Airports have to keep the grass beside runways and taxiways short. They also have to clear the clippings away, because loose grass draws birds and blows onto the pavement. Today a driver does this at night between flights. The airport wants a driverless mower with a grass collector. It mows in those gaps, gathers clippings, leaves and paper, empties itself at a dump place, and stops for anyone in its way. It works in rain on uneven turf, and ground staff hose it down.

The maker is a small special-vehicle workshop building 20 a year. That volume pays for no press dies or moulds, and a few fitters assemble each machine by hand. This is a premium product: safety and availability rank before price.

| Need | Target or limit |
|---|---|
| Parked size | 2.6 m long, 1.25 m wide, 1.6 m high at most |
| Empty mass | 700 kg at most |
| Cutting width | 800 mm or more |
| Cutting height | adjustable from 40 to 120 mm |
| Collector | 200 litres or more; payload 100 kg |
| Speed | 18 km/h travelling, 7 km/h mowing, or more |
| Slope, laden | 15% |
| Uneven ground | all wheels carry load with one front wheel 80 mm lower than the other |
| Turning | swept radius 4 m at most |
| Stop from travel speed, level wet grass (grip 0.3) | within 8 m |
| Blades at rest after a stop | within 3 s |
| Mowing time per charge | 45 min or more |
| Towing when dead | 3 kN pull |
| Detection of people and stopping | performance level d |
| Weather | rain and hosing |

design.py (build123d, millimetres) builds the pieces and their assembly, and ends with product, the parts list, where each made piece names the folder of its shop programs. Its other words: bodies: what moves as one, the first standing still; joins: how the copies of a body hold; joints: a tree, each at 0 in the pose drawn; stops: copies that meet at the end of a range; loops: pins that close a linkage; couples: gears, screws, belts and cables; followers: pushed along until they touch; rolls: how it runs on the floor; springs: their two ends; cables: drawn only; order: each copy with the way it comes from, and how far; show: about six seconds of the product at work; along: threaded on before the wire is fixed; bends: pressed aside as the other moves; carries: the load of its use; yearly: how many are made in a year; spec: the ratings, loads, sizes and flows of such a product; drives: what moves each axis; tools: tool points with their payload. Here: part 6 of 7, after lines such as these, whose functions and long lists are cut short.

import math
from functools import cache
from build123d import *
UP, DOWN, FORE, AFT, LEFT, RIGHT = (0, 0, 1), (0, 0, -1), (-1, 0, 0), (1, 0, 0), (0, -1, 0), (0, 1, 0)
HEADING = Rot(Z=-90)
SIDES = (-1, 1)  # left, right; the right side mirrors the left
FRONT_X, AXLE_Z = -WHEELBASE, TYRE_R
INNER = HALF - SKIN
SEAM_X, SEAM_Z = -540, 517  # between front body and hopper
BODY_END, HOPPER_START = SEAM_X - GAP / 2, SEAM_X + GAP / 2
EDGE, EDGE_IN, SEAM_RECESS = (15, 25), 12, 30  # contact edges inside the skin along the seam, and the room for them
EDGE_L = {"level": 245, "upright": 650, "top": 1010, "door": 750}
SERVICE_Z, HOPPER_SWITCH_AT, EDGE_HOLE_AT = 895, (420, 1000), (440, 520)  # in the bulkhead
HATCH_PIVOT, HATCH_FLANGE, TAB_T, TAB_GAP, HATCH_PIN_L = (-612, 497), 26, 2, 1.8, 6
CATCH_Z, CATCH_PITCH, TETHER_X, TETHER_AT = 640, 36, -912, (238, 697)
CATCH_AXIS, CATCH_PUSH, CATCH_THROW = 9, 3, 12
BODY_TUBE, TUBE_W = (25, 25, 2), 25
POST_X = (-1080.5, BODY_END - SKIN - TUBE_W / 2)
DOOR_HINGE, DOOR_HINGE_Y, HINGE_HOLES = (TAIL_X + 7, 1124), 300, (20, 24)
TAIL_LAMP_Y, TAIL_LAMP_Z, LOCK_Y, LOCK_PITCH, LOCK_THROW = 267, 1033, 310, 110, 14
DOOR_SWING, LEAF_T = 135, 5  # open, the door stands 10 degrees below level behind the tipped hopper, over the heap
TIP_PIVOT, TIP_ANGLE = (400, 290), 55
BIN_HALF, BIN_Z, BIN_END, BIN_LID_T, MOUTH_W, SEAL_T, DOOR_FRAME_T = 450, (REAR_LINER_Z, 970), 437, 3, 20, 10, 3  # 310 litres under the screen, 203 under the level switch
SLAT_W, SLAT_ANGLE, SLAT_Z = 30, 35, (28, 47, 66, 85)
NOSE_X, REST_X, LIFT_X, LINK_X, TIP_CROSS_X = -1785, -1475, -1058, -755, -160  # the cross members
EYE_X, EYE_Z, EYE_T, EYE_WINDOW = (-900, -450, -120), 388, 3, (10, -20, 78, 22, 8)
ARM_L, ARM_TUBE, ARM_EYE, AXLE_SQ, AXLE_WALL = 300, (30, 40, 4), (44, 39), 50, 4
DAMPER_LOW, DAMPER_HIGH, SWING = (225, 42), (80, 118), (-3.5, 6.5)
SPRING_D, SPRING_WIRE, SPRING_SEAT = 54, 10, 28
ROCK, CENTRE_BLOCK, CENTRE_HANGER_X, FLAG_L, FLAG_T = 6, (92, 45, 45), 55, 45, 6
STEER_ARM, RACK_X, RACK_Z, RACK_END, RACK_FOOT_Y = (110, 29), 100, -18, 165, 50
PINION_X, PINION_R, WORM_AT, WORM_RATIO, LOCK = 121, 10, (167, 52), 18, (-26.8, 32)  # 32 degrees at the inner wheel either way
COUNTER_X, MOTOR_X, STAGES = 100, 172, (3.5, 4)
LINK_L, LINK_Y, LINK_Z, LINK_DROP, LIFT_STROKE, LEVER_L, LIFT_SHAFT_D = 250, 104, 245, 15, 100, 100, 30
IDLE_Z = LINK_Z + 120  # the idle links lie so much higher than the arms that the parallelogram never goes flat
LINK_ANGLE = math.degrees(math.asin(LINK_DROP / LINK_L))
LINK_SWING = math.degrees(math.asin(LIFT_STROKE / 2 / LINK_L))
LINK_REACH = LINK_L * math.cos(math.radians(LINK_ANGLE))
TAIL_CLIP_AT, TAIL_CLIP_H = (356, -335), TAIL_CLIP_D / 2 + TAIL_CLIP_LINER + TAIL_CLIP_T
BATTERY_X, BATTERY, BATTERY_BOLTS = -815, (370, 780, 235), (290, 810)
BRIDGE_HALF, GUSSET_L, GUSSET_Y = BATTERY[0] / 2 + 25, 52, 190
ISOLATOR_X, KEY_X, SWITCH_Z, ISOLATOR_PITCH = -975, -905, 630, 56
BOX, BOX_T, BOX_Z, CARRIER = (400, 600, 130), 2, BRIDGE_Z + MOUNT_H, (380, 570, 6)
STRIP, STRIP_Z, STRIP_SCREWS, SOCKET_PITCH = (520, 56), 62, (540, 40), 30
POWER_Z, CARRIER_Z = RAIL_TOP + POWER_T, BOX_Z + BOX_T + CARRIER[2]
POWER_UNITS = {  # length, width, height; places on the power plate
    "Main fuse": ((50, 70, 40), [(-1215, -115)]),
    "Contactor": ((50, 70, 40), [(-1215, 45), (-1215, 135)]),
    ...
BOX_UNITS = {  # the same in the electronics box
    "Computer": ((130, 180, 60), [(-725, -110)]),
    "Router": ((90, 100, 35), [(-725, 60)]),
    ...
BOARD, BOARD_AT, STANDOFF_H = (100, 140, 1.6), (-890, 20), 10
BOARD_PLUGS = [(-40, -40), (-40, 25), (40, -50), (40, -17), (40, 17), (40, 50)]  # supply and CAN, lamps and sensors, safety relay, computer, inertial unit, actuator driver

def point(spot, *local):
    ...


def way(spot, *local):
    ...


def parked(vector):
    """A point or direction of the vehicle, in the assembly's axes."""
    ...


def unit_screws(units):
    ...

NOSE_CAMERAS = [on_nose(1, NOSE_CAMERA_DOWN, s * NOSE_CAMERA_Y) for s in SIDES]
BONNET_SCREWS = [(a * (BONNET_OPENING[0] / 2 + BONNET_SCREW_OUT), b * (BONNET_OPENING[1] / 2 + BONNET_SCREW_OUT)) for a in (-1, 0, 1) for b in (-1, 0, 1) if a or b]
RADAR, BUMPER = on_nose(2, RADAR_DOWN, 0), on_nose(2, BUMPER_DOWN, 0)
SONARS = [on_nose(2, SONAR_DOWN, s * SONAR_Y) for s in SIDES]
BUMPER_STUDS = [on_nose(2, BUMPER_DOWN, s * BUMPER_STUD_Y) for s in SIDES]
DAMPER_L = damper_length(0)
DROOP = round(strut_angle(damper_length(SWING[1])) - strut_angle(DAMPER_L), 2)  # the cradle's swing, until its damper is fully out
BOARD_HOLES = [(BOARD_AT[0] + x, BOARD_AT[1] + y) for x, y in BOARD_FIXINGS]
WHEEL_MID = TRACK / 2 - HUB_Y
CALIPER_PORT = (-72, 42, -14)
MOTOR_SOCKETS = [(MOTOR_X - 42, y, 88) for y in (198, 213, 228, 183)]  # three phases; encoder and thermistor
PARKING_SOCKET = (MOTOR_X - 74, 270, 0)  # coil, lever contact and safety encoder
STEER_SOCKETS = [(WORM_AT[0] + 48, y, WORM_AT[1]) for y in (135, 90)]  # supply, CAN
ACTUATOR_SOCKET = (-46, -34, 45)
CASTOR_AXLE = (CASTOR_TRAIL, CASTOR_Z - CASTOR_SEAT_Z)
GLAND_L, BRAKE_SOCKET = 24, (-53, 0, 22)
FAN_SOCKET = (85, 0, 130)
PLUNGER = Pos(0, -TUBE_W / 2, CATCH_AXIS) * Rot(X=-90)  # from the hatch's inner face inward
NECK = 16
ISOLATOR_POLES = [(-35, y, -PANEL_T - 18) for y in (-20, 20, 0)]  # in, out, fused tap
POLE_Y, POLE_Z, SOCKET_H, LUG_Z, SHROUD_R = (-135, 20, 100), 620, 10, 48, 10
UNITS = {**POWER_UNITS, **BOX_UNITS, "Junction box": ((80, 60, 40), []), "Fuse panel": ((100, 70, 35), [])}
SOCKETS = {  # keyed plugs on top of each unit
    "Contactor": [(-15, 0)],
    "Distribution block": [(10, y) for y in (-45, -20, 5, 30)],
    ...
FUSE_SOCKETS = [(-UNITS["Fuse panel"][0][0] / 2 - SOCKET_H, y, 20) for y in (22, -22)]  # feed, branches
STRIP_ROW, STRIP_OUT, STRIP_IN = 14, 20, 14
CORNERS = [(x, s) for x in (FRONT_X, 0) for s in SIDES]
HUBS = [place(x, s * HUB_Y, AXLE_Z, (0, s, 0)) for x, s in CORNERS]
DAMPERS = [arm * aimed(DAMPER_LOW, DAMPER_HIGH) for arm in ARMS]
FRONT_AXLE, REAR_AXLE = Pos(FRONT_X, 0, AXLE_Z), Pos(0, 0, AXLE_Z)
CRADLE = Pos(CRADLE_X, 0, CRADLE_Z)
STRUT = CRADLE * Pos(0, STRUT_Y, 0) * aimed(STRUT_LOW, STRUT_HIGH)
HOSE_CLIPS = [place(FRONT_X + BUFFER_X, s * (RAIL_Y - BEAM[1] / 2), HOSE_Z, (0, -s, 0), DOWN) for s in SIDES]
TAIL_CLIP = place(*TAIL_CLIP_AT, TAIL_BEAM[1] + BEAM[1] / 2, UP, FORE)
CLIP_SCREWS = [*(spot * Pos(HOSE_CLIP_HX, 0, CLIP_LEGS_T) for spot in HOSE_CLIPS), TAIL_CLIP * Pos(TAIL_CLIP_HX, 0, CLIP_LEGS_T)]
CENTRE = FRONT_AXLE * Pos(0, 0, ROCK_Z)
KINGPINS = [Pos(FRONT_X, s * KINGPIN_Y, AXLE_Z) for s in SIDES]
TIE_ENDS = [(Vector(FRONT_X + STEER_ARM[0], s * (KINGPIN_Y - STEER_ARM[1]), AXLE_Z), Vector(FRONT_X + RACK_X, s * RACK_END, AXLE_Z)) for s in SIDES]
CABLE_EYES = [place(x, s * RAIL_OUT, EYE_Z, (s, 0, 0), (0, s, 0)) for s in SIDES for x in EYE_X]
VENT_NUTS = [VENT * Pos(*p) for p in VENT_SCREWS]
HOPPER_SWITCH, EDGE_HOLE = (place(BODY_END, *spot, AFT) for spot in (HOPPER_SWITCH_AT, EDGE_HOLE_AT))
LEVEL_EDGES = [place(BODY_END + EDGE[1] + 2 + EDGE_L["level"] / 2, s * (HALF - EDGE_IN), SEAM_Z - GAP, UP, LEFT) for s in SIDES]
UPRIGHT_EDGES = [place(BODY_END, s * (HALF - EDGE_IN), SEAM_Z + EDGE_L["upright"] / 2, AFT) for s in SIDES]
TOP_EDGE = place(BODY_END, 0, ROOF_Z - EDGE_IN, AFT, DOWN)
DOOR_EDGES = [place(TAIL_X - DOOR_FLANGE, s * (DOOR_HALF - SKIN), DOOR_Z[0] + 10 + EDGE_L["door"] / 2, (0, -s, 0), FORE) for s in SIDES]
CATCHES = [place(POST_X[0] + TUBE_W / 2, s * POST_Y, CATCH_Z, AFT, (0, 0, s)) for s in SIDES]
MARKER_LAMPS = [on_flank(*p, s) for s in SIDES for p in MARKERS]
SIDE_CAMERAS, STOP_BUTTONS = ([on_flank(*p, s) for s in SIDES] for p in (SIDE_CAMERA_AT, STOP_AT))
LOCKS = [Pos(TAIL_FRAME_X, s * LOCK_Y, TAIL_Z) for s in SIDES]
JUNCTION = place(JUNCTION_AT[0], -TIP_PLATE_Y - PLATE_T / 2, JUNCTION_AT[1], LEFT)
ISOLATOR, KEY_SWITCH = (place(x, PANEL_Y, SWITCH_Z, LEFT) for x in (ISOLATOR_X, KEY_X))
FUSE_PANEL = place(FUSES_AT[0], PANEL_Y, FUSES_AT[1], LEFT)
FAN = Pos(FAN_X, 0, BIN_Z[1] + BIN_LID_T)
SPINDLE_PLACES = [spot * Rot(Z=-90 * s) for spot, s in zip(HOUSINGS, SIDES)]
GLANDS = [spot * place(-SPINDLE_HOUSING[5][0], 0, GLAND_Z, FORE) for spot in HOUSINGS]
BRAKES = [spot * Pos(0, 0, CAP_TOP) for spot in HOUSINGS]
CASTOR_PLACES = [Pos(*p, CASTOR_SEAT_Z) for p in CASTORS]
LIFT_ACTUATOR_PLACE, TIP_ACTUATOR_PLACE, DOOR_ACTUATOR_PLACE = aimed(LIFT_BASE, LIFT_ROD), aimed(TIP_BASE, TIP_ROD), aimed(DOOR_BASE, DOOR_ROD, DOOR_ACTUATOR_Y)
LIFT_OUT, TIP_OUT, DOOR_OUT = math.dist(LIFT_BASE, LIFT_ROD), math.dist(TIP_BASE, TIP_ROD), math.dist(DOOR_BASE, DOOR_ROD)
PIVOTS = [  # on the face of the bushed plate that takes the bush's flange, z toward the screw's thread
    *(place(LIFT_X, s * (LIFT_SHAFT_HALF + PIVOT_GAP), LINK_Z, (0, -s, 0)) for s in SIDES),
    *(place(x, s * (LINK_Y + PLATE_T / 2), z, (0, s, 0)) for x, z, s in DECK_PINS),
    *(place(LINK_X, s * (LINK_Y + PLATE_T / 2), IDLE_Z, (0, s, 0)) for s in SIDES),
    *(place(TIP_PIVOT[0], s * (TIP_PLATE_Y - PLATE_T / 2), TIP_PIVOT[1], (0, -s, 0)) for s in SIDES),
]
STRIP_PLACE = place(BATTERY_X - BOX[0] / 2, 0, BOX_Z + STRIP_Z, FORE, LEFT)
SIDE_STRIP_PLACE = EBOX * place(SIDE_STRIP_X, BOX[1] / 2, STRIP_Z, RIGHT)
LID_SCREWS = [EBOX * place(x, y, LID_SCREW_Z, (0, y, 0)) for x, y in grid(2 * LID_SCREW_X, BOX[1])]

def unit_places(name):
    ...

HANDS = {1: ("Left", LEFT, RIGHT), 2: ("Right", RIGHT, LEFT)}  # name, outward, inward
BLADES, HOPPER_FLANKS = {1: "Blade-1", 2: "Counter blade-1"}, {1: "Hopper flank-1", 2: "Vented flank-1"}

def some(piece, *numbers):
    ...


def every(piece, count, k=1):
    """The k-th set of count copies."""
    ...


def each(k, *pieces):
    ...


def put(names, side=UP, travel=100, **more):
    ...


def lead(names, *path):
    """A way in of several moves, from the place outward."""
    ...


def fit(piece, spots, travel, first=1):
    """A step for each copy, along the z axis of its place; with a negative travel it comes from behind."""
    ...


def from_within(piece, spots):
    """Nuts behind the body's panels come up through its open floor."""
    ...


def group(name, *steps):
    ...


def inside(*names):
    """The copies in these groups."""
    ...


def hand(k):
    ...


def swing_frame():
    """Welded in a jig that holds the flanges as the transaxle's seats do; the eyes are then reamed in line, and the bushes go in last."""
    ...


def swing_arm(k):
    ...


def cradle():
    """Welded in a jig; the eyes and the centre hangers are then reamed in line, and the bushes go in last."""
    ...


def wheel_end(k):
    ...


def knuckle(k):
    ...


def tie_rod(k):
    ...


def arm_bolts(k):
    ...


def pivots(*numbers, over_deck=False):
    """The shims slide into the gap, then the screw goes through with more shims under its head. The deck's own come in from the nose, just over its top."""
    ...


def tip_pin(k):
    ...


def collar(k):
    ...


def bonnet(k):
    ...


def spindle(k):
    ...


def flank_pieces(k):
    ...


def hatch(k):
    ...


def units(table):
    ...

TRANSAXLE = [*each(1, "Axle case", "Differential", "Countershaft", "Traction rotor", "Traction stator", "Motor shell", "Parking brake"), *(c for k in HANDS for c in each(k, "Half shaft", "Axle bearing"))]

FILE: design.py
CHASSIS = [
    put(["Rail-1"]), put(every("Cross member", 5), RIGHT, 50), put(["Rail-2"], RIGHT, 50), put([*every("Outrigger", 4), *every("Nose outrigger", 2), *every("Battery bearer", 4), "Tip lug-1"]),
    put([*every("Drop plate", 2), *every("Arm hanger", 4), *every("Cradle hanger", 4), *every("Upper strut lug", 2), *every("Buffer post", 2), *every("Shaft hanger", 2), *every("Link hanger", 2), "Lift lug-1", *every("Cable eye", 6)], DOWN),
    put(["Tail beam-1", *every("Buffer seat", 2)], DOWN), put(["Radar bracket-1"], DOWN), put(every("Pivot cheek", 2), AFT, 40),
    put(["Duct seat-1", "Battery tray-1", *every("Splash wall", 2)]), put(["Duct-1"], DOWN, 200), put([*every("Bridge", 2), "Switch panel-1"]), put(every("Bridge gusset", 4)),
    put(["Tow loop-1", "Duct cuff-1"], DOWN, 150), put([*every("Tow bolt", 2), "Duct seal-1", *every("Rest shim", 2)], UP, 60), put(every("Rest pad", 2), UP, 20), put([*every("Tow nut", 2), *every("Rest pad", 2, 2), *every("Axle buffer", 2)], DOWN, 25), put(every("Edge trim", 6), AFT, 20),
    put(["Radar-2"], AFT, 30), put(["Sensor nut-9"], FORE, 20),
    put(["Cuff clamp-1"], DOWN, 40), *(put(each(k, "Hose clip", "Hose clip liner"), way(spot, 0, 0, 1), 20) for k, spot in zip(HANDS, HOSE_CLIPS)), put(each(1, "Cable clip", "Cable clip liner"), UP, 20),
    *fit("Clip washer", CLIP_SCREWS, 20), *fit("Clip screw", CLIP_SCREWS, 20),
]
FRONT_AXLE_GROUP = group(
    "front axle", put(["Axle beam-1"]), *(put(each(k, "Bump arm"), HANDS[k][1], 160) for k in HANDS),
    put([*every("Yoke web", 2), *every("Bump plate", 2), "Centre block-1"]), put(some("Yoke plate", 1, 3), DOWN, 30), put(some("Yoke plate", 2, 4), UP, 30),
    put(["Centre bush-1"], FORE, 30), put(["Centre bush-2"], AFT, 30), *knuckle(1), *knuckle(2),
    put([*each(1, "Rack housing", "Rack", "Steering pinion", "Steering worm", "Steering motor"), *every("Gaiter", 2)], AFT, 150), put(every("Rack bolt", 2), FORE, 70), *tie_rod(1), *tie_rod(2),
    put(cradle(), UP, 150), put(every("Centre washer", 2), DOWN, 100), lead(group("centre pin", put(["Centre pin-1"]), put(["Pin flag-1"], FORE, 20)), (-130, 0, 0), (0, 0, -250)), put(["Flag screw-1"], FORE, 25),
    put(each(1, "Front damper body", "Front damper rod", "Front coil spring"), way(STRUT, *UP), 200), put(["Lower damper bolt-3"], LEFT, 60), put(["Damper washer-5"], RIGHT, 20), put(["Damper nut-5"], RIGHT, 20))
REAR_AXLE_GROUP = group("rear axle", put(TRANSAXLE), *(put(each(k, "Axle seal"), HANDS[k][1], 110) for k in HANDS), put(every("Hub key", 2), AFT, 20), *wheel_end(3), *wheel_end(4),
                        put(swing_frame(), FORE, 60), *swing_arm(1), *swing_arm(2))
AXLES = [
    put(FRONT_AXLE_GROUP, DOWN, 400), *(step for k, (_, out, inward) in HANDS.items() for step in (put(each(k + 2, "Arm bolt"), out, 75), put(each(k + 2, "Arm nut"), inward, 30))),
    lead(["Upper damper bolt-3"], (0, -85, 0), (0, 0, -400)), *(lead([name], (0, 55, 0), (0, 0, -400)) for name in each(6, "Damper washer", "Damper nut")),
    put(REAR_AXLE_GROUP, DOWN, 400), *arm_bolts(1), *arm_bolts(2),
]
LIFT = [
    *fit("Pivot bush", PIVOTS[:2], 20),
    put(group("lift shaft", put(["Lift shaft-1"]), put(["Lift lever-1"], LEFT, 130), put(["Lift arm-1"], LEFT, 30), put(["Lift arm-2"], RIGHT, 30), *fit("Pivot bush", PIVOTS[2:4], 20, 3)), DOWN, 250),
    *pivots(1, 2),
    *(put(group(f"lift link {k}", put(each(k, "Lift link")), put(some("Pivot bush", k + 4, k + 6), HANDS[k][1], 20)), DOWN) for k in HANDS), *pivots(7, 8),
    lead(each(1, "Lift actuator", "Lift rod"), (0, 0, -45), (28, 0, 0), (0, 0, -200)), put(each(1, "Tip actuator", "Tip rod"), UP, 150),
    *(lead(each(k, piece), (0, out, 0), (fore, 0, 0), (0, 0, -400)) for k, fore in ((1, 5), (2, -80), (3, 5)) for piece, out in (("Actuator pin", -50), ("Actuator nut", 25))),
]
CARRIER_GROUP = group(
    "carrier", put(["Carrier plate-1"]), put([*units(BOX_UNITS), *every("Standoff", len(BOARD_HOLES))], UP, 20), put([*every("Box unit screw", len(unit_screws(BOX_UNITS))), "Control board-1"], UP, 70), put(every("Board screw", len(BOARD_HOLES)), UP, 20))
BOX_GROUP = group(
    "electronics box", put(["Electronics box-1"]), *fit("Lid nut", LID_SCREWS, -20), put(CARRIER_GROUP, UP, 140), put(every("Box mount", 4), DOWN, 20), put(every("Mount screw", 4), UP, 140),
    put(["Socket strip-1"], FORE, 30), put(every("Strip screw", 4), AFT, 20), put(["Side strip-1"], RIGHT, 30), put(every("Strip screw", 4, 2), LEFT, 20),
    put(group("box lid", put(["Box lid-1"]), put(["Lid seal-1"], DOWN, 40), put(every("Lid washer", 4), DOWN, 30)), UP, 40), *fit("Lid screw", LID_SCREWS, 15))
ELECTRICS = [
    put(BOX_GROUP, UP, 40), put(every("Mount nut", 4), DOWN, 25), put(["Isolator-1"], RIGHT, 50), put([*every("Isolator screw", 2), "Key switch-1"], LEFT, 25), put(["Sensor nut-10"], RIGHT, 20),
    put(["Fuse panel-1"], LEFT, 20), put(every("Fuse screw", 2), LEFT, 50), put(every("Fuse nut", 2), RIGHT, 20),
    put(["Battery-1"], RIGHT, 900), put(every("Battery bolt", 4), DOWN, 70), put(every("Battery nut", 4), UP, 25),
    put(group("power plate", put(["Power plate-1"]), put(units(POWER_UNITS), UP, 20), put(every("Power unit screw", len(unit_screws(POWER_UNITS))), UP, 150))),
    put(every("Power plate screw", 4), DOWN, 90), put(every("Power plate nut", 4), UP, 25),
]
ARCH_GROUP = group(
    "sensor arch", put(["Arch top-1"]), put(every("Sensor plate nut", 4), DOWN, 20), put(["Arch cheek-1"], FORE, 20), put(["Arch soffit-1", *every("Arch foot", 2)], AFT, 170), put(["Arch cheek-2"], AFT, 20),
    put(["Beacon stand-1"]), put(group("beacon cap", put(["Beacon cap-1"]), put(["Beacon nut-1"], DOWN, 20)), UP, 20), put(["Beacon-1", *every("Antenna", 2)], UP, 30), put(some("Sensor nut", 6, 7), DOWN, 100),
    put(group("lidar", put(["Sensor plate-1"]), put(each(1, "Lidar", "Lidar window"), UP, 20), put(every("Lidar screw", 4), DOWN, 20)), UP, 30), put(every("Sensor plate screw", 4), UP, 25))
BODY_GROUP = group(
    "front body", put(["Cross tube-1"]), put(every("Roof rail", 2), AFT, 30), put(["Cross tube-2", "Sensor hoop-1"], UP, 40), put([*every("Catch post", 2), *every("Body post", 2)], DOWN, 30), put(every("Body foot", 4), DOWN, 20),
    put(["Left flank-1"], LEFT, 30), put(["Right flank-1"], RIGHT, 30), put(["Nose bar-1"], AFT, 300), put(every("Nose post", 2), DOWN, 30), put(some("Body foot", 5, 6), DOWN, 20),
    put(["Nose-1"], FORE, 250), put(["Roof-1"], UP, 350), put(["Bulkhead-1"], AFT, 300), *flank_pieces(1), *flank_pieces(2), *collar(1), *collar(2), *hatch(1), *hatch(2),
    *fit("Marker lamp", MARKER_LAMPS, 30), *fit("Side camera", SIDE_CAMERAS, 60), *fit("Stop button", STOP_BUTTONS, 50), *fit("Radar", [RADAR], 30), *fit("Sonar", SONARS, 30), *fit("Bumper", [BUMPER], 30),
    *(put(each(k, "Nose camera", "Sunshade"), way(NOSE_CAMERAS[k - 1], *UP), 30) for k in HANDS),
    *from_within("Lamp nut", MARKER_LAMPS + SIDE_CAMERAS + NOSE_CAMERAS), *fit("Lamp nut", BUMPER_STUDS, -20, 9), *from_within("Sensor nut", STOP_BUTTONS), *fit("Sensor nut", [RADAR, *SONARS], -40, 3),
    put(["Grommet-3", "Hopper switch-1", "Top edge-1", *every("Upright edge", 2)], AFT, 30), put(["Sensor nut-12"], FORE, 20), put(every("Level edge", 2), UP, 30), *bonnet(2),
    put([*every("Grommet", 2), "Radio antenna-1"], UP, 20), put(["Sensor nut-8"], DOWN, 20), put(ARCH_GROUP, UP, 30), put(every("Arch bolt", 4), DOWN, 40))
DOOR_GROUP = group("tail door", put(["Tail door-1"]), put(["Door frame-1", "Door rib-1"], FORE, 40), put(["Door lug-1"], FORE, 60), put([*every("Hinge nut", 4, 2), *every("Tail lamp", 2)], AFT, 30),
                   put([*some("Lamp nut", 11, 12), *every("Door edge", 2)], FORE, 40))
DOOR_SET = group("door and actuator", put(DOOR_GROUP), put(each(1, "Door actuator", "Door rod"), FORE, 60), lead(["Actuator pin-6"], (0, -50, 0), (-50, 0, 0)), put(["Actuator nut-6"], RIGHT, 25))
EXHAUST_GROUP = group("exhaust", put(["Exhaust duct-1"]), put(every("Vent slat", len(SLAT_Z)), RIGHT, 40), put(["Exhaust cover-1"], UP, 20), put(["Exhaust flange-1"], LEFT, 20), put(["Vent frame-1"], RIGHT, 20),
                      put(["Exhaust seal-1"], LEFT, 20))
HOPPER_GROUP = group(
    "hopper", put(["Subframe cross-1"]), put([*every("Subframe rail", 2), "Tip horn-1"], DOWN, 60), put(every("Tip plate", 2), DOWN, 60), put(["Tail sill-1"], AFT, 30), put([*every("Tail post", 2), "Bin-1"], UP, 30),
    put(group("riser", put(["Riser-1"]), put(["Riser flange-1"], DOWN, 20)), DOWN, 340), put(["Deflector-1"], UP, 170),
    put(group("bin lid", put(["Bin lid-1"]), put(every("Lid rib", 2), UP, 30), put(["Door anchor-1", *every("Filter stud", 4)], UP, 25)), UP, 30), put(["Bin mouth-1"], AFT, 30), put(["Hopper wall-1"], FORE, 30),
    put(["Tail header-1"], UP, 30), put(["Hopper flank-1"], LEFT, 30), put(group("vented flank", put(["Vented flank-1"]), put(every("Vent nut", len(VENT_NUTS)), LEFT, 20)), RIGHT, 30), put(["Hopper roof-1"], UP, 200),
    *(put([name], out, 300) for k, (side, out, _) in HANDS.items() for name in (f"Rear liner-{k}", f"{side} rear flare-1", f"{side} tail flare-1")),
    *fit("Pivot bush", PIVOTS[8:], 20, 9), put(every("Hinge nut", 4), AFT, 20), lead(["Junction box-1"], (0, -5, 0), (0, 0, -30), (200, 0, 0)), put(every("Junction screw", 2), LEFT, 50),
    put(["Fill sensor-1"], RIGHT, 30), lead(["Sensor nut-11"], (0, -20, 0), (0, 0, -340)),
    lead(each(1, "Fan housing", "Fan motor", "Impeller"), (0, 0, 28), (-800, 0, 0)), put(every("Fan bolt", 4), DOWN, 25), lead(["Filter-1"], (0, 0, -20), (760, 0, 0)), put(every("Filter nut", 4), DOWN, 20), put(["Door seal-1"], AFT, 30),
    put(EXHAUST_GROUP, RIGHT, 270), put(every("Vent screw", len(VENT_NUTS)), RIGHT, 20),
    *(put(each(k, "Lock case", "Lock bolt"), DOWN, 50) for k in HANDS), put(every("Lock screw", 4), UP, 40),
    put(DOOR_SET, AFT, 540, aside={name: (0, 0, -LOCK_THROW) for name in every("Lock bolt", 2)}), *(put(each(k, "Fixed leaf", "Door leaf"), AFT, 20) for k in HANDS), put(every("Hinge screw", 8), AFT, 20),
    lead(["Actuator pin-5"], (0, -70, 0), (-300, 0, 0), (0, 250, 0), (-400, 0, 0)), lead(["Actuator nut-5"], (0, 17, 0), (0, 0, 60), (-700, 0, 0)))

DECK_GROUP = group(
    "deck", put(["Deck top-1"]), put(["Left skirt-1"], DOWN, 30), put(["Right skirt-1"], DOWN), put(["Chute-1", "Nose ramp-1"], DOWN), put(every("Baffle", 2), DOWN),
    put(["Spigot-1", *every("Deck lug", 2), *every("Rear lug", 2), *every("Castor arm", 4)], UP, 30), put(every("Deck rib", 2), UP, 250),
    put(every("Castor arm bolt", 8), DOWN), put(every("Castor arm nut", 8), UP, 30), *(put(each(k, "Castor stem", "Castor fork", "Castor hub", "Castor tyre"), DOWN, 130) for k in range(1, 5)),
    put(every("Castor nut", 4), UP, 30), *spindle(1), *spindle(2))
MAIN_LINE = [
    *CHASSIS, *LIFT, *ELECTRICS, *AXLES, put(BODY_GROUP, UP, 1100), put(every("Body bolt", 6), DOWN, 60),
    put(HOPPER_GROUP, UP, 700), *tip_pin(1), *tip_pin(2), put(["Actuator pin-4"], LEFT, 50), put(["Actuator nut-4"], RIGHT, 25),
    put(DECK_GROUP, DOWN, 300), *pivots(3, 4, 5, 6, over_deck=True),
    *(step for k in range(1, 5) for step in (put(each(k, "Rim", "Tyre", "Valve"), hand(k)[1], 250), put(every("Wheel nut", 4, k), hand(k)[1], 70))),
    *bonnet(1),
]

# ---------------------------------------------------------------- what moves as one
BODIES = {
    "frame": [],
    "cradle": [*(c for c in inside("cradle") if c not in every("Arm sleeve", 2, 2)), *inside("centre pin"), "Flag screw-1", *every("Centre washer", 2), "Lower damper bolt-3", *each(5, "Damper washer", "Damper nut")],
    "front damper": ["Front damper body-1"], "front damper rod": ["Front damper rod-1"],
    "front axle": [*each(1, "Axle beam", "Centre block", "Rack housing", "Steering motor"), *every("Centre bush", 2), *every("Yoke plate", 4), *(c for k in HANDS for c in each(k, "Bump arm", "Bump plate", "Yoke web", "Kingpin", "Kingpin nut", "Thrust washer", "Gaiter", "Rack bolt"))],
    "rear axle": [*each(1, "Axle case", "Traction stator", "Motor shell", "Parking brake", "Arm cross"), *every("Axle bearing", 2), *every("Axle seal", 2)],
    "rack": ["Rack-1", *some("Rod end ball", 2, 4), *some("Rod end bolt", 2, 4)],
    "steering pinion": ["Steering pinion-1"], "steering worm": ["Steering worm-1"],
    "differential": ["Differential-1"], "countershaft": ["Countershaft-1"], "traction rotor": ["Traction rotor-1"],
    "lift shaft": [*inside("lift shaft"), *some("Pivot screw", 1, 2), *some("Pivot shim", 1, 2), *some("Head shim", 1, 2)],
    "lift actuator": ["Lift actuator-1"], "lift rod": ["Lift rod-1"], "tip actuator": ["Tip actuator-1"], "tip rod": ["Tip rod-1"], "door actuator": ["Door actuator-1"], "door rod": ["Door rod-1"],
    "door": [*inside("tail door"), *every("Door leaf", 2), *every("Hinge screw", 4, 2), *each(6, "Actuator pin", "Actuator nut")],
    "impeller": ["Impeller-1"],
}
CORNER_NAMES = [f"{side} {end}" for end in ("front", "rear") for side in ("left", "right")]
for k, corner in enumerate(CORNER_NAMES, 1):
    front, brake = k < 3, [f"Caliper-{k}", *every("Caliper screw", 2, k)]
    BODIES[f"{corner} wheel"] = [*each(k, "Rim", "Tyre", "Valve", "Brake disc", "Hub cap"), *(c for piece in ("Disc screw", "Wheel stud", "Wheel nut") for c in every(piece, 4, k)),
                                 *(each(k, "Front hub", "Inner cup", "Outer cup", "Hub seal") if front else each(k - 2, "Rear hub", "Half shaft", "Hub key", "Thick washer", "Hub nut"))]
    BODIES[f"castor fork {k}"], BODIES[f"castor wheel {k}"] = each(k, "Castor fork"), each(k, "Castor hub", "Castor tyre")
    if front:
        side = hand(k)[0].lower()
        BODIES[f"{side} knuckle"] = [*each(k, "Knuckle", "Stub axle", "Steering arm", "Caliper bracket", "Thrust race", "Inner cone", "Outer cone", "Cone spacer", "Hub washer", "Castle nut", "Split pin"),
                                     *every("Kingpin bush", 2, k), *each(2 * k - 1, "Rod end ball", "Rod end bolt"), *brake]
        BODIES[f"{side} tie rod"] = [f"Tie rod-{k}", *every("Rod end", 2, k), *every("Jam nut", 2, k)]
        BODIES[f"{side} link"], BODIES[f"{side} bolt"], BODIES[f"{side} hatch"] = inside(f"lift link {k}"), each(k, "Lock bolt"), [f"{hand(k)[0]} hatch-1"]
        BODIES[f"{side} plunger"] = each(k, "Catch plunger")
        BODIES[f"{side} blade"] = [*each(k, "Spindle shaft", "Blade rotor", "Lower inner ring", "Upper inner ring", "Bearing spacer", "Blade key", "Blade holder", "Blade washer", "Blade bolt", "Brake key", "Brake rotor"), BLADES[k], *every("Blade screw", 2, k)]
    else:
        BODIES["rear axle"] += [*each(k - 2, "Arm tube", "Arm eye", "Arm flange", "Arm bush", "Axle clamp", "Lower damper bolt", "Damper washer", "Damper nut"), *every("Damper lug", 2, k - 2), *every("Clamp screw", 2, k - 2), *brake]
        BODIES[f"{corner} damper"], BODIES[f"{corner} damper rod"] = each(k - 2, "Damper body"), each(k - 2, "Damper rod", "Bump rubber")
MOVING = {c for names in BODIES.values() for c in names}
BODIES["deck"] = [*(c for c in inside("deck") if c not in MOVING), *some("Pivot screw", 3, 4, 5, 6), *some("Pivot shim", 3, 4, 5, 6), *some("Head shim", 3, 4, 5, 6)]
BODIES["hopper"] = [*(c for c in inside("hopper") if c not in MOVING), *each(4, "Actuator pin", "Actuator nut")]
BODIES["lift shaft"] += each(2, "Actuator pin", "Actuator nut")


def joined(kind, piece, *others):
    return [[piece, other, kind] for other in others]


JOINS = [
    *joined("weld", "Duct-1", "Duct seat-1"), *joined("weld", "Lift lug-1", "Cross member-3"), *joined("weld", "Tip lug-1", "Cross member-4"), *joined("weld", "Battery tray-1", *every("Bridge", 2), *every("Battery bearer", 4), "Switch panel-1"),
    *joined("weld", "Tail beam-1", "Radar bracket-1", *every("Pivot cheek", 2)), *joined("weld", "Axle beam-1", "Centre block-1"), *joined("weld", "Centre pin-1", "Pin flag-1"), *joined("press", "Centre block-1", *every("Centre bush", 2)),
    *joined("weld", "Lift shaft-1", "Lift lever-1", *every("Lift arm", 2)),
    *joined("weld", "Deck top-1", *each(1, "Left skirt", "Right skirt", "Spigot", "Chute"), *every("Deck lug", 2), *every("Rear lug", 2), *every("Baffle", 2)), *joined("weld", "Left skirt-1", "Right skirt-1", "Nose ramp-1"), *joined("weld", "Right skirt-1", "Nose ramp-1"),
    *joined("weld", "Roof-1", "Nose-1", "Bulkhead-1", "Sensor hoop-1", *every("Cross tube", 2)), *joined("weld", "Beacon stand-1", "Arch top-1", "Beacon cap-1"), *joined("weld", "Beacon cap-1", "Beacon nut-1"),
    *joined("weld", "Subframe cross-1", "Tip horn-1", *every("Subframe rail", 2)), *joined("weld", "Riser-1", "Riser flange-1"),
    *joined("weld", "Bin-1", *each(1, "Bin lid", "Bin mouth", "Deflector", "Riser", "Hopper wall"), *every("Subframe rail", 2)), *joined("weld", "Bin lid-1", "Bin mouth-1", "Hopper wall-1", "Door anchor-1", *every("Lid rib", 2)),
    *joined("weld", "Hopper roof-1", "Hopper wall-1", "Tail header-1"), *joined("weld", "Door anchor-1", *every("Lid rib", 2)), *joined("weld", "Tail door-1", "Door frame-1", "Door rib-1", "Door lug-1"), *joined("weld", "Door rib-1", "Door lug-1"),
    *joined("glue", "Duct seat-1", "Duct seal-1", *every("Rest shim", 2)), *joined("glue", "Bin mouth-1", "Door seal-1"), *joined("glue", "Box lid-1", "Lid seal-1", *every("Lid washer", 4)), *joined("press", "Duct-1", "Duct cuff-1"), *joined("clamp", "Duct cuff-1", "Cuff clamp-1"), *joined("press", "Axle case-1", *every("Axle seal", 2)),
    *joined("press", "Electronics box-1", *every("Lid nut", 4)), *joined("press", "Arch top-1", *every("Sensor plate nut", 4)), *joined("press", "Bin lid-1", *every("Filter stud", 4)),
    *joined("snap", "Roof-1", *every("Grommet", 2)), *joined("snap", "Bulkhead-1", "Grommet-3"), *joined("glue", "Bulkhead-1", "Top edge-1", *every("Upright edge", 2)), *joined("glue", "Tail door-1", *every("Door edge", 2)),
    *joined("weld", "Exhaust duct-1", *each(1, "Exhaust cover", "Exhaust flange", "Vent frame"), *every("Vent slat", len(SLAT_Z))), *joined("weld", "Exhaust cover-1", "Exhaust flange-1", "Vent frame-1"),
    *joined("glue", "Exhaust flange-1", "Exhaust seal-1"), *joined("press", "Vented flank-1", *every("Vent nut", len(VENT_NUTS))),
    *([f"Cable eye-{k}", f"Edge trim-{k}", "snap"] for k in range(1, len(CABLE_EYES) + 1)),
    *joined("crimp", "Tail header-1", *every("Hinge nut", 4)), *joined("crimp", "Door rib-1", *every("Hinge nut", 4, 2)),
]
for k, (side, _, _) in HANDS.items():
    panel = lambda *names: each(1, *(f"{side} {name}" for name in names))
    JOINS += [
        *joined("weld", f"Rail-{k}", *every("Cross member", 5), *some("Outrigger", k, k + 2), *some("Battery bearer", k, k + 2), *each(k, "Nose outrigger", "Drop plate", "Buffer post", "Splash wall"),
                *every("Arm hanger", 2, k), *every("Cable eye", 3, k), *every("Bridge gusset", 2, k), "Duct seat-1", "Battery tray-1"),
        *joined("weld", f"Bridge-{k}", *every("Bridge gusset", 2, k)), *joined("glue", f"Rest shim-{k}", f"Rest pad-{k}"),
        *joined("weld", "Cross member-1", *every("Cradle hanger", 2, k)), *joined("weld", "Cross member-5", f"Upper strut lug-{k}"), *joined("glue", "Cross member-5", f"Rest pad-{k + 2}"),
        *joined("weld", f"Cradle arm-{k}", "Cradle cross-1", f"Arm eye-{k + 2}", f"Axle horn-{k}", *every("Centre hanger", 2)), *joined("weld", "Cradle cross-1", f"Lower strut lug-{k}"), *joined("press", *each(k + 2, "Arm eye", "Arm bush")),
        *joined("weld", f"Bump arm-{k}", "Axle beam-1", f"Bump plate-{k}"), *joined("weld", *each(k, "Buffer post", "Buffer seat")),
        *joined("weld", f"Arm tube-{k}", "Arm cross-1", *each(k, "Arm eye", "Arm flange"), *every("Damper lug", 2, k)), *joined("press", f"Arm eye-{k}", f"Arm bush-{k}"),
        *joined("weld", f"Seam brace-{k}", f"Body foot-{k + 2}", *panel("flank")), *joined("weld", f"Quarter brace-{k}", "Bulkhead-1"),
        *joined("weld", f"Quarter panel-{k}", *each(k, "Seam brace", "Quarter brace", "Splash plate"), *panel("rear leg")),
        *joined("weld", f"Deck rib-{k}", "Deck top-1", *each(k, "Deck lug", "Rear lug")),
        *joined("weld", f"Drop plate-{k}", "Tail beam-1"), *joined("weld", f"Shaft hanger-{k}", "Cross member-2"), *joined("weld", f"Link hanger-{k}", "Cross member-3"),
        *joined("weld", f"Yoke web-{k}", "Axle beam-1", *every("Yoke plate", 2, k)), *joined("weld", f"Knuckle-{k}", *each(k, "Stub axle", "Steering arm", "Caliper bracket")),
        *joined("weld", f"Catch post-{k}", f"Body foot-{k}", "Cross tube-1"), *joined("weld", f"Body post-{k}", f"Body foot-{k + 2}", "Cross tube-2", "Bulkhead-1"), *joined("weld", f"Nose post-{k}", f"Body foot-{k + 4}", "Nose bar-1"),
        *joined("weld", f"Roof rail-{k}", *every("Cross tube", 2), "Sensor hoop-1"),
        *joined("weld", *panel("flank"), *each(k, "Catch post", "Body post", "Roof rail", "Camera hood"), *each(1, "Nose bar", "Nose", "Roof", "Bulkhead"), *every("Hatch tab", 2, k), *panel("liner", "nose flare", "front flare", "front leg")),
        *joined("weld", *panel("front flare", "liner", "nose flare", "front leg")), *joined("weld", *panel("rear leg"), f"Splash plate-{k}"),
        *joined("weld", f"Arch cheek-{k}", "Arch top-1", "Arch soffit-1", *every("Arch foot", 2)),
        *joined("weld", f"Tip plate-{k}", f"Subframe rail-{k}", "Tail sill-1"), *joined("weld", f"Tail post-{k}", "Tail sill-1", "Tail header-1"),
        *joined("weld", ("Roof-1", "Bulkhead-1")[k - 1], *every("Bonnet collar", 2, k), *every("Bonnet boss", len(BONNET_SCREWS), k)), *joined("weld", *every("Bonnet collar", 2, k)),
        *joined("glue", *each(k, "Bonnet", "Bonnet seal")), *joined("glue", *each(k, "Quarter brace", "Level edge")),
        *joined("weld", HOPPER_FLANKS[k], *each(k, "Tail post", "Rear liner"), *each(1, "Hopper wall", "Hopper roof"), *panel("rear flare", "tail flare")),
        *joined("weld", f"Rear liner-{k}", "Bin-1", *panel("rear flare")), *joined("weld", *panel("rear flare", "tail flare")),
        *joined("press", f"Knuckle-{k}", *every("Kingpin bush", 2, k)), *joined("press", f"Front hub-{k}", *each(k, "Inner cup", "Outer cup", "Hub seal", "Hub cap")), *joined("press", f"Rear hub-{k}", f"Hub cap-{k + 2}"),
        *joined("press", f"Shaft hanger-{k}", f"Pivot bush-{k}"), *joined("press", f"Lift arm-{k}", f"Pivot bush-{k + 2}"), *joined("press", f"Lift link-{k}", *some("Pivot bush", k + 4, k + 6)), *joined("press", f"Tip plate-{k}", f"Pivot bush-{k + 8}"),
        *joined("press", f"Spindle shaft-{k}", *each(k, "Lower inner ring", "Upper inner ring")), *joined("press", f"Spindle housing-{k}", f"Lower outer ring-{k}"),
        *joined("glue", f"Spindle housing-{k}", f"Blade stator-{k}"), *joined("glue", f"Spindle shaft-{k}", f"Blade rotor-{k}"),
    ]


# ---------------------------------------------------------------- axes
def hinge(name, on, at, axis=RIGHT, moves=None, **more):
    return {"name": name, "type": "hinge", "on": on, "moves": moves or name, "at": parked(at), "axis": parked(axis), **more}


def slide(name, on, at, axis, **more):
    return {**hinge(name, on, at, axis, **more), "type": "slide"}


def loop(first, second, at, axis=RIGHT):
    return {"between": [first, second], "at": parked(at), "axis": parked(axis)}


def stop(joint, at, *between):
    return {"joint": joint, "at": at, "between": between}


def geared(follows, drive, ratio, *between):
    return {"follows": follows, "drive": drive, "ratio": ratio, "between": between, "unit": True}


def drive(joint, by, rated, peak, speed, **more):
    return {"joint": joint, "by": by, "rated": rated, "peak": peak, "speed": speed, **more}


def middle(at):
    return (at[0], 0, at[1])


ORIGIN = (0, 0, 0)
LIFT_RANGE = (round(-LINK_SWING - LINK_ANGLE, 1), round(LINK_SWING - LINK_ANGLE, 1))
HATCH_SWING, UNBOLTED = 108, {"left bolt": LOCK_THROW, "right bolt": LOCK_THROW}
HATCH_PUSH = round(math.degrees(CATCH_PUSH / (POST_X[0] + TUBE_W / 2 + CATCH_AXIS - HATCH_PIVOT[0])), 2)
JOINTS = [
    hinge("front droop", "frame", point(CRADLE, *ORIGIN), moves="cradle", range=(0, DROOP)),
    hinge("front damper", "cradle", point(STRUT, *ORIGIN)), slide("front damper rod", "front damper", point(STRUT, *ORIGIN), way(STRUT, *UP)),
    hinge("front swing", "cradle", point(CENTRE, *ORIGIN), AFT, "front axle", range=(-ROCK, ROCK), after={"front droop": DROOP}),  # once a buffer is met, the cradle swings down as the axle rocks on
    hinge("rear swing", "frame", (-ARM_L, 0, AXLE_Z), moves="rear axle", range=SWING),
    hinge("steering", "front axle", point(KINGPINS[0], *ORIGIN), UP, "left knuckle", range=LOCK), hinge("right kingpin", "front axle", point(KINGPINS[1], *ORIGIN), UP, "right knuckle"),
    slide("rack", "front axle", point(FRONT_AXLE, RACK_X, 0, RACK_Z), RIGHT),
    hinge("steering pinion", "front axle", point(FRONT_AXLE, PINION_X, 0, 0), UP), hinge("steering worm", "front axle", point(FRONT_AXLE, *middle(WORM_AT))),
    *(hinge(name, "rear axle", (x, 0, AXLE_Z)) for name, x in (("differential", 0), ("countershaft", COUNTER_X), ("traction rotor", MOTOR_X))),
    hinge("deck lift", "frame", (LIFT_X, 0, LINK_Z), moves="lift shaft", range=LIFT_RANGE),  # the actuator only pushes, so the deck also floats up from any height
    hinge("deck", "lift shaft", (LIFT_X + LINK_REACH, 0, LINK_Z - LINK_DROP)),
    hinge("tip", "frame", middle(TIP_PIVOT), moves="hopper", range=(0, TIP_ANGLE), after={**UNBOLTED, "door": DOOR_SWING}),  # fully tipped it stands past its balance, and cannot fall shut
    hinge("door", "hopper", middle(DOOR_HINGE), LEFT, range=(0, DOOR_SWING), after=UNBOLTED),
    hinge("fan", "hopper", point(FAN, *ORIGIN), UP, "impeller"),
]
LOOPS, FOLLOWERS = [loop("front damper rod", "frame", point(STRUT, 0, 0, DAMPER_L))], []
SPRINGS = [{"copy": "Front coil spring-1", "from": ["front damper", point(HEADING * STRUT, 0, 0, SPRING_SEAT)], "to": ["front damper rod", point(HEADING * STRUT, 0, 0, DAMPER_L - SPRING_SEAT)]}]
STOPS = [
    stop("door", DOOR_SWING, "Door leaf-1", "Fixed leaf-1"), stop("door", 0, "Door frame-1", "Door seal-1"),
    *(stop("rear swing", end, "Damper rod-1", "Damper body-1") for end in SWING),
    stop("front droop", 0, "Cradle arm-1", "Rest pad-3"), stop("front droop", DROOP, "Front damper rod-1", "Front damper body-1"),
]
for name, spot, out, base, body in (("lift", LIFT_ACTUATOR_PLACE, LIFT_OUT, "frame", "lift shaft"), ("tip", TIP_ACTUATOR_PLACE, TIP_OUT, "frame", "hopper"), ("door", DOOR_ACTUATOR_PLACE, DOOR_OUT, "hopper", "door")):
    JOINTS += [hinge(f"{name} actuator", base, point(spot, *ORIGIN)), slide(f"{name} rod", f"{name} actuator", point(spot, *ORIGIN), way(spot, *UP))]
    LOOPS.append(loop(f"{name} rod", body, point(spot, 0, 0, out)))
for k, corner in enumerate(CORNER_NAMES, 1):
    castor = CASTOR_PLACES[k - 1]
    JOINTS += [
        hinge(f"{corner} wheel", f"{corner.split()[0]} knuckle" if k < 3 else "rear axle", point(HUBS[k - 1], 0, 0, WHEEL_MID)),
        hinge(f"castor fork {k}", "deck", point(castor, *ORIGIN), UP), hinge(f"castor wheel {k}", f"castor fork {k}", point(castor, *middle(CASTOR_AXLE))),
    ]
for k, s in zip(HANDS, SIDES):
    side, (outer, inner), damper = HANDS[k][0].lower(), TIE_ENDS[k - 1], DAMPERS[k - 1]
    JOINTS += [
        hinge(f"{side} rear damper", "rear axle", point(damper, *ORIGIN)), slide(f"{side} rear damper rod", f"{side} rear damper", point(damper, *ORIGIN), way(damper, *UP)),
        hinge(f"{side} tie rod", f"{side} knuckle", tuple(outer), UP),  # both ends are ball joints
        hinge(f"{side} link", "frame", (LINK_X, s * LINK_Y, IDLE_Z)),
        hinge(f"{side} blade", "deck", point(SPINDLE_PLACES[k - 1], *ORIGIN), (0, 0, s)), slide(f"{side} bolt", "hopper", point(LOCKS[k - 1], *ORIGIN), DOWN, range=(0, LOCK_THROW)),
        hinge(f"{side} hatch", "frame", (HATCH_PIVOT[0], s * HATCH_PIVOT[1], CATCH_Z), (0, 0, -s), range=(HATCH_PUSH, HATCH_SWING), holds_by=[f"Catch plunger-{k}", *BODIES[f"{side} hatch"]]),  # its tether comes taut just before the end
        slide(f"{side} plunger", "frame", point(CATCHES[k - 1] * PLUNGER, *ORIGIN), (0, s, 0), range=(-CATCH_PUSH, CATCH_THROW)),
    ]
    LOOPS += [loop(f"{side} tie rod", "rack", tuple(inner), UP), loop(f"{side} link", "deck", (LINK_X + LINK_REACH, s * LINK_Y, IDLE_Z - LINK_DROP)), loop(f"{side} rear damper rod", "frame", point(damper, 0, 0, DAMPER_L))]
    SPRINGS.append({"copy": f"Coil spring-{k}", "from": [f"{side} rear damper", point(HEADING * damper, 0, 0, SPRING_SEAT)], "to": [f"{side} rear damper rod", point(HEADING * damper, 0, 0, DAMPER_L - SPRING_SEAT)]})
    FOLLOWERS.append({"joint": f"{side} plunger", "between": [f"Catch plunger-{k}", *BODIES[f"{side} hatch"]], "toward": 1})
    STOPS += [stop("front swing", s * ROCK, "Axle beam-1", f"Axle horn-{k}"), *(stop(f"{side} bolt", end, *each(k, "Lock bolt", "Lock case")) for end in (0, LOCK_THROW))]

COUPLES = [
    *(geared(f"{side.lower()} rear wheel", "differential", 1, f"Half shaft-{k}", "Differential-1") for k, (side, _, _) in HANDS.items()),  # in a turn the two wheels run at different speeds
    geared("countershaft", "differential", -STAGES[1], "Countershaft-1", "Differential-1"),
    geared("traction rotor", "countershaft", -STAGES[0], "Traction rotor-1", "Countershaft-1"),
    geared("steering pinion", "rack", -math.degrees(1 / PINION_R), "Steering pinion-1", "Rack-1"),
    geared("steering worm", "steering pinion", WORM_RATIO, "Steering worm-1", "Steering pinion-1"),
]
DRIVES = [
    drive("differential", each(1, "Traction stator", "Traction rotor"), 266, 448, 1272, brake=True),
    drive("steering", each(1, "Steering motor", "Steering worm"), 150, 300, 30),  # both kingpins together
    drive("deck lift", each(1, "Lift actuator", "Lift rod"), 580, 580, 4.6, brake=True),  # the actuators have no brakes: their screws lock themselves
    drive("tip", each(1, "Tip actuator", "Tip rod"), 1150, 1150, 2.7, brake=True),
    drive("door", each(1, "Door actuator", "Door rod"), 60, 60, 11, brake=True),
    drive("fan", each(1, "Fan motor", "Impeller"), 5.3, 10, 27000),
    *(drive(f"{side.lower()} blade", each(k, "Blade stator", "Blade rotor"), 4.8, 10, 18000, brake=True) for k, (side, _, _) in HANDS.items()),
    *(drive(f"{side.lower()} bolt", each(k, "Lock case", "Lock bolt"), 15, 25, 100) for k, (side, _, _) in HANDS.items()),
]


def cutting(turns):
    return {name: 360 * turns for name in ("left blade", "right blade", "fan")}


SHOW = [
    {"move": {"deck lift": LIFT_RANGE[1], **cutting(1)}, "seconds": 0.7},
    {"move": {"differential": -240, **cutting(5)}, "seconds": 1.3, "steady": True},
    {"move": {"deck lift": LIFT_RANGE[0], "steering": LOCK[1], **cutting(6)}, "seconds": 0.9},
    {"move": {"steering": 0, **UNBOLTED}, "seconds": 0.4},
    {"move": {"door": DOOR_SWING, "tip": 0}, "seconds": 0.8},
    {"move": {"tip": TIP_ANGLE}, "seconds": 1},
    {"move": {"tip": 0}, "seconds": 0.8},
    {"move": {"door": 0, "tip": 0}, "seconds": 0.6},
]


# ---------------------------------------------------------------- cables
def cable(d, finish, *route):
    """A cable through corners, bent at four diameters; a name among the corners says which body carries those that follow."""
    body, corners = "frame", []
    for item in route:
        if isinstance(item, str):
            body = item
        else:
            corners.append((body, Vector(item)))
    runs = [b - a for (_, a), (_, b) in zip(corners, corners[1:])]
    room = [run.length / (1 if k in (0, len(runs) - 1) else 2) - 0.5 for k, run in enumerate(runs)]
    points = [(*corners[0], runs[0])]
    for k, (body, corner) in enumerate(corners[1:-1]):
        come, go, half = runs[k].normalized(), runs[k + 1].normalized(), math.radians(runs[k].get_angle(runs[k + 1]) / 2)
        back = min(max(4.2 * d * math.tan(half), 2 * d), *room[k:k + 2])
        crown = [(body, corner + (go - come).normalized() * back * math.tan(half / 2), come + go)] if half > 0.4 else []
        points += [(body, corner - come * back, come), *crown, (body, corner + go * back, go)]
    points.append((*corners[-1], runs[-1]))
    return {"d": d, "finish": finish, "through": [[body, [round(v, 2) for v in parked(spot)], [round(v, 3) for v in parked(run.normalized())]] for body, spot, run in points]}


def plug(name, k, level, copy=0):
    """Out of a unit's k-th socket and up to a level."""
    x, y, z = point(unit_places(name)[copy], *SOCKETS[name][k], UNITS[name][0][2] + SOCKET_H)
    return [(x, y, z), (x, y, level)]


def strip(k, row, x):
    """Out of the feed-through's k-th socket from the middle, in its upper (1) or lower (-1) row, and on to x."""
    spot = point(STRIP_PLACE, -k * SOCKET_PITCH, row * STRIP_ROW, STRIP_OUT if x < STRIP_PLACE.position.X else -STRIP_IN)
    return [spot, (x, *spot[1:])]


def side_strip(k, y):
    """Out of the k-th socket of the feed-through in the box's right wall, and on to y."""
    spot = point(SIDE_STRIP_PLACE, k * SOCKET_PITCH, 0, STRIP_OUT if y > BOX[1] / 2 else -STRIP_IN)
    return [spot, (spot[0], y, spot[2])]


def edge_end(spot, name, end, side, reach):
    """Out of the side of a contact edge's carrier, near one of its ends."""
    return into(spot, (side * EDGE[0] / 2, end * (EDGE_L[name] / 2 - 45), 5), (side, 0, 0), reach)[::-1]


def door_edge_end(k, up, reach=25):
    """Inward out of a strip on the door, near its upper (1) or lower (-1) end."""
    return into(DOOR_EDGES[k], (8, up * SIDES[k] * (15 - EDGE_L["door"] / 2), 7), UP, reach)[::-1]


def into(spot, mouth, outward, reach):
    """The last straight into a socket, in its piece's coordinates."""
    return [point(spot, *(Vector(mouth) + Vector(outward) * reach)), point(spot, *mouth)]


def lead_in(spot, reach=40, length=NECK):
    return into(spot, (0, 0, -length), DOWN, reach)


def clipped(spot, height, *stations):
    """Points on the line through a P-clip."""
    return [point(spot, 0, y, height) for y in stations]


def drop(y, row):
    """Down behind the front wheel arch into the upper (1) or lower (-1) lane along a rail."""
    return [(DROP_X[row], y, OVER_Z[row]), (DROP_X[row], y, LANE_Z[row])]


def stud(y, x=None):
    return (x or STUD_X, y, POWER_Z + LUG_Z)


def junction(k, reach):
    return into(JUNCTION, (*SOCKETS["Junction box"][k], UNITS["Junction box"][0][2] + SOCKET_H), UP, reach)


def socket(name, k, level):
    """Down from a level into a unit's k-th socket, or into the control board's k-th connector."""
    if name != "Control board":
        return plug(name, k, level)[::-1]
    x, y = BOARD_AT[0] + BOARD_PLUGS[k][0], BOARD_AT[1] + BOARD_PLUGS[k][1]
    return [(x, y, level), (x, y, CARRIER_Z + STANDOFF_H + BOARD[2])]


def inner_lead(k, row, d, name, number):
    """From the back of a socket of the feed-through, up under the lid and down into a unit."""
    x, level = INNER_X[row], INNER_Z[row]
    return cable(d, POWER if d > 5 else SIGNAL, *strip(k, row, x), (x, k * SOCKET_PITCH, level), *socket(name, number, level))


def link(d, start, end):
    """Between two units in the electronics box."""
    return cable(d, SIGNAL, *socket(*start, LINK_LEVEL)[::-1], *socket(*end, LINK_LEVEL))


def isolator(k, x):
    return [(x, *point(ISOLATOR, *ISOLATOR_POLES[k])[1:]), point(ISOLATOR, *ISOLATOR_POLES[k])]


POWER, RETURN, SIGNAL, HOSE = "orange rubber", "black rubber", "grey rubber", "black rubber"
DROP_X, OVER_Z, LANE_Z = {1: -1110, -1: -1126}, {1: 630, -1: 570}, {1: EYE_Z + 11, -1: EYE_Z - 10}
STUD_X, BLOCK_X, POLE_X = POWER_UNITS["Main fuse"][1][0][0], POWER_UNITS["Distribution block"][1][0][0], BATTERY_X - BATTERY[0] / 2 - 20
PLUS_Y, MINUS_Y, TRACTION_X, ROOF_RUN_Z, BAY_Y = 155, POLE_Y[1], -1390, 1120, (BIN_HALF + INNER) / 2
INNER_X, INNER_Z, LINK_LEVEL = {1: -980, -1: -965}, {1: 858, -1: 847}, 836
TETHER_ROOT = BATTERY_X - BRIDGE_HALF
BRAKE_PORTS = [into(hub, (CALIPER_PORT[0], -s * CALIPER_PORT[1], CALIPER_PORT[2]), (0, -s, 0), 32) for hub, (_, s) in zip(HUBS, CORNERS)]

# Supply rails
#   51.2 V, 205 A at work, 410 A with every drive at its peak   battery, main fuse, isolator, two contactors in series, distribution block; 50 mm2
#   24 V, 30 A     converter, fed from the isolator's fused tap, so that it stays up when the contactors drop. The key's first pole closes its enable input, on a lead of its own.
#                  Two 6 mm2 cores to the fuse panel behind the left hatch, and its branches in one cable to the box: actuator driver 15 A, brake pump 10, safety relay 7.5, computer 5,
#                  control board 3, router 2, Ethernet switch 2. Every lamp and sensor is fed by the unit that reads it, behind that unit's fuse
#   5 V and 3.3 V  made on the control board, 0.3 A
# Drives
#   traction motor, 150 A peak        traction controller; three 25 mm2 phases, and one cable for encoder and thermistor
#   parking brake, 1.3 A              an output of the safety relay, in one cable with the towing lever's contact and the safety encoder
#   blade motors, 33 A, 65 A peak     motor controllers 1 and 2; the stator's own lead with three 6 mm2 phases and Hall sensors, through a gland
#   spindle brakes, 0.8 A each        an output of the safety relay each
#   fan motor, 59 A, 110 A peak       motor controller 3; one cable with three 16 mm2 phases past the hopper's pivot
#   steering motor, 20 A peak         its own driver and angle sensor; supply from the distribution block, CAN from the box
#   lift, tip, door, 6, 9, 4.5 A      actuator driver, one at a time; each with potentiometer and end switches, the first two on 16 A sockets, the door's in the white cable
#   brake pump, 6 A                   24 V and CAN from the box on a 16 A socket; four hoses to the calipers
#   its two valves, 0.5 A each        an output of the safety relay each, in one cable with the accumulator's pressure switch
#   drop bolts, lamps, beacon         switched outputs of the control board; those on the hopper through the white cable and the junction box
# Sensors
#   lidar to the Ethernet switch; satellite, 5G and stop-radio antennas to the router; cameras to the computer; ultrasonic sensors and inertial unit to the control board;
#   both radars, the contact edges, the hopper switch, the bolts' contacts and the fill sensor to the safety relay, which is on the CAN bus at J3 of the control board and reports them all
# Stop circuit
#   The stop buttons, the bumper, the radio stop, the control board's watchdog and overspeed open the safety relay's two channels until the key's second pole resets it.
#   A radar opens them until its field has been clear for 2 s. They stay open while the towing lever is latched or the accumulator is under 60 bar.
#   The relay feeds the contactor coils, the brake pump's valves, the parking and spindle brakes, and the safe-off inputs of the four motor controllers and the actuator driver.
#   So a stop or a dead supply cuts every drive, the accumulator applies all four calipers, the parking brake falls in, and 4 N m stop each blade (0.016 kg m2) from 3000 rpm in 1.3 s.
#   From its encoder the relay chooses the radars' fields, which are wider than the tyres, and limits the speed. With 0.3 s of delay and a grip of 0.3, as on wet grass:
#     travel                       20 km/h, field 8 m, stops in 6.9 m on the level
#     blades freed, or reversing   8 km/h, field 3.5 m, stops in 1.5 m, and in 2.4 m down a 15% slope
#     standing or creeping         1 km/h, field 1.5 m
#   Blades and fan run only with both door bolts home, the bin not full and the deck below its top
# Dumping
#   The door opens, the hopper tips, the machine creeps 2.5 m forward off the heap, the hopper comes down and the door shuts. The door swings above the tail radar's beam.
#   While the hopper switch is open, for 90 s at most, the relay mutes the tail radar and allows only forward creep.
#   The contact edges along the seam and the door's sides stand 20 mm ahead of the steel; when one is pressed the relay blocks closing, and the drive backs off.
#   The door's lower edge closes its last 100 mm with 130 N at most
CABLES = [
    cable(12, POWER, (POLE_X, POLE_Y[0], POLE_Z), (-1100, POLE_Y[0], POLE_Z), stud(POLE_Y[0], -1100), stud(POLE_Y[0], STUD_X + SHROUD_R)),
    cable(12, POWER, stud(-95, STUD_X + SHROUD_R), stud(-95, -1150), (-1150, -95, 690), (-1085, -290, 690), *isolator(0, -1070)),
    cable(12, POWER, stud(25, STUD_X + SHROUD_R), stud(25, -1150), (-1150, 25, 720), (-1085, -275, 720), *isolator(1, -1060)),
    cable(12, POWER, stud(65 + SHROUD_R), stud(115 - SHROUD_R)),
    cable(12, POWER, stud(PLUS_Y, STUD_X - SHROUD_R), stud(PLUS_Y, BLOCK_X + SHROUD_R)),
    cable(12, RETURN, (POLE_X, MINUS_Y, POLE_Z), (BLOCK_X, MINUS_Y, POLE_Z), (BLOCK_X, MINUS_Y, POWER_Z + 62)),
    *(cable(10, finish, stud(y, BLOCK_X - SHROUD_R), stud(y, TRACTION_X)) for finish, y in ((POWER, PLUS_Y), (RETURN, MINUS_Y))),
    cable(6, POWER, *plug("Converter", 0, 645), (-1100, -200, 645), *isolator(2, -1045)),
    cable(6, RETURN, (BLOCK_X, MINUS_Y - SHROUD_R, POWER_Z + LUG_Z), stud(-20, BLOCK_X), (BLOCK_X - 50, -25, 562), *plug("Converter", 1, 562)[::-1]),
    cable(11, POWER, *plug("Converter", 2, 700), (-1200, -330, 700), (-1130, -345, 570), (-1052, -345, 552), *into(FUSE_PANEL, FUSE_SOCKETS[0], FORE, 50)),
    cable(11, POWER, *strip(-4, -1, -1085), (-1085, -120, 680), (-1085, -240, 590), (-1052, -300, 508), *into(FUSE_PANEL, FUSE_SOCKETS[1], FORE, 50)),
    cable(4, SIGNAL, *plug("Converter", 3, 760), (-1200, -402, 760), (KEY_X - 3, -402, 760), *lead_in(KEY_SWITCH * Pos(-3, 0), 14)),  # on and off
    cable(4, SIGNAL, *strip(-8, 1, -1060), (-1060, -402, 780), (KEY_X + 3, -402, 780), *lead_in(KEY_SWITCH * Pos(3, 0), 14)),  # reset
    cable(5, SIGNAL, *strip(4, -1, -1065), (-1065, POLE_Y[2], POLE_Z), (POLE_X, POLE_Y[2], POLE_Z)),
    cable(4, SIGNAL, *strip(1, -1, -1160), *plug("Contactor", 0, 740)[::-1]),
    cable(4, SIGNAL, *strip(5, -1, -1160), *plug("Contactor", 0, 740, 1)[::-1]),
    cable(6, SIGNAL, *strip(-5, -1, -1250), *plug("Brake pump", 4, 740)[::-1]),
    cable(5, SIGNAL, *strip(0, -1, -1400), *plug("Traction controller", 4, 740)[::-1]),
    cable(5, SIGNAL, *plug("Traction controller", 5, 562), *plug("Motor controller", 1, 562, 2)[::-1]),
    *(cable(5, SIGNAL, *plug("Motor controller", 3, 545, k + 1), *plug("Motor controller", 1, 545, k)[::-1]) for k in (0, 1)),
    *(cable(d, POWER, *plug("Distribution block", k, 595), (-1520, 35 + 25 * k, 595), *plug("Motor controller", 0, 595, k)[::-1]) for k, d in enumerate((11, 11, 14))),

    # stop circuit: brake valves, safe-off from controller to controller, parking brake, hopper switch, and the seam's contact edges in series
    cable(5, SIGNAL, *side_strip(-2, 345), (-1180, 345, 735), (-1290, 0, 690), *plug("Brake pump", 5, 690)[::-1]),
    cable(4, SIGNAL, *side_strip(-1, 360), (-1200, 360, 720), *plug("Traction controller", 6, 720)[::-1]),
    cable(4, SIGNAL, *plug("Traction controller", 7, 572), *plug("Motor controller", 4, 572, 2)[::-1]),
    *(cable(4, SIGNAL, *plug("Motor controller", 5, 562, k + 1), *plug("Motor controller", 4, 562, k)[::-1]) for k in (0, 1)),
    cable(6, SIGNAL, *side_strip(0, 375), (-1095, 375, 700), (-1095, 310, 560), (-1095, 310, 365), (-980, 243, 365), (-940, 243, LANE_Z[-1]), (-100, 243, LANE_Z[-1]),
          "rear axle", (-40, 275, 320), (40, 270, 300), *into(REAR_AXLE, PARKING_SOCKET, FORE, 40)),
    cable(4, SIGNAL, *side_strip(1, HOPPER_SWITCH_AT[0]), *lead_in(HOPPER_SWITCH, 60)),
    cable(4, SIGNAL, *side_strip(2, 350), (-600, 400, 760), point(EDGE_HOLE, 0, 0, -50), *edge_end(LEVEL_EDGES[1], "level", 1, 1, 50)[::-1]),
    *(cable(3, SIGNAL, *edge_end(LEVEL_EDGES[k], "level", -1, s, 20), (BODY_END + 5, s * 470, SEAM_Z + 2), *edge_end(UPRIGHT_EDGES[k], "upright", -1, -s, 20)[::-1]) for k, s in enumerate(SIDES)),
    *(cable(3, SIGNAL, *edge_end(UPRIGHT_EDGES[k], "upright", 1, -s, 15), *edge_end(TOP_EDGE, "top", s, 1, 25)[::-1]) for k, s in enumerate(SIDES)),
    # steering and traction; the steering's leads hang in a bow, which the axle's droop draws out
    cable(7, POWER, *plug("Distribution block", 3, 560), (-1260, 110, 560), (-1095, 135, 560), (-1105, 135, 480), (-1115, 15, 390), "front axle", *into(FRONT_AXLE, STEER_SOCKETS[0], AFT, 90)),
    cable(5, SIGNAL, *strip(3, -1, -1100), (-1100, 80, 480), (-1125, -35, 390), "front axle", *into(FRONT_AXLE, STEER_SOCKETS[1], AFT, 70)),
    *(cable(11, POWER, *plug("Traction controller", k, OVER_Z[1]), (-1250, y, OVER_Z[1]), *drop(y, 1), (-85, y, LANE_Z[1]), "rear axle", (0, y, 305), *into(REAR_AXLE, MOTOR_SOCKETS[k], FORE, 40)) for k, y in enumerate((220, 234, 248))),
    cable(6, SIGNAL, *plug("Traction controller", 3, OVER_Z[-1]), (-1380, 208, OVER_Z[-1]), *drop(222, -1), (-100, 222, LANE_Z[-1]), "rear axle", (-50, 210, 325), (20, 183, 315), *into(REAR_AXLE, MOTOR_SOCKETS[3], FORE, 40)),

    # deck
    cable(12, POWER, *plug("Motor controller", 2, OVER_Z[-1]), (-1600, -240, OVER_Z[-1]), *drop(-240, -1), (-850, -240, LANE_Z[-1]), "deck", *into(GLANDS[0], (0, 0, -15), UP, 90)),
    cable(12, POWER, *plug("Motor controller", 2, 620, 1), (-1740, 160, 620), (-1600, 240, OVER_Z[-1]), *drop(240, -1), (-1010, 240, LANE_Z[-1]), "deck", *into(GLANDS[1], (0, 0, -15), UP, 90)),
    *(cable(4, SIGNAL, *strip(8 * s, -1, DROP_X[-1]), (DROP_X[-1], 254 * s, OVER_Z[-1]), (DROP_X[-1], 254 * s, LANE_Z[-1]), (point(spot, -180, 0, 0)[0], 254 * s, LANE_Z[-1]), "deck", *into(spot, BRAKE_SOCKET, FORE, 40)) for spot, s in zip(BRAKES, SIDES)),
    cable(7, SIGNAL, *strip(-2, -1, -1100), (-1100, -70, 360), (-900, -80, 360), "lift actuator", *into(LIFT_ACTUATOR_PLACE, ACTUATOR_SOCKET, LEFT, 46)),

    # hopper and tail
    cable(7, SIGNAL, *strip(-3, -1, -1110), (-1110, -220, 700), (-1110, -220, LANE_Z[1]), (-440, -220, LANE_Z[1]), (-380, -220, 372), (-380, -100, 372), (-110, -100, 372), "tip actuator", *into(TIP_ACTUATOR_PLACE, ACTUATOR_SOCKET, LEFT, 66)),
    cable(16, POWER, *plug("Motor controller", 2, 670, 2), (-1500, 265, OVER_Z[1]), (DROP_X[1], 265, OVER_Z[1]), (DROP_X[1], 290, 370), (-940, 265, LANE_Z[1]), (-80, 265, LANE_Z[1]), (20, 262, 430), (170, 238, 430), (270, 238, 340), "hopper", (385, 238, 345), (385, 330, 450), (385, BAY_Y, 450),
          (385, BAY_Y, 1090), (300, 200, 1090), *into(FAN, FAN_SOCKET, AFT, 120)),
    cable(11, "white rubber", *strip(-6, -1, -1090), (-1110, -258, 700), (-1110, -258, LANE_Z[1]), (-60, -258, LANE_Z[1]), (200, -236, LANE_Z[1]), (366, -234, 325), *clipped(TAIL_CLIP, TAIL_CLIP_H, -20, 20),
          (390, -440, 320), (400, -420, 225), (400, -290, 150),
          "hopper", (384, -262, 290), (350, -350, 400), *junction(0, 70)),
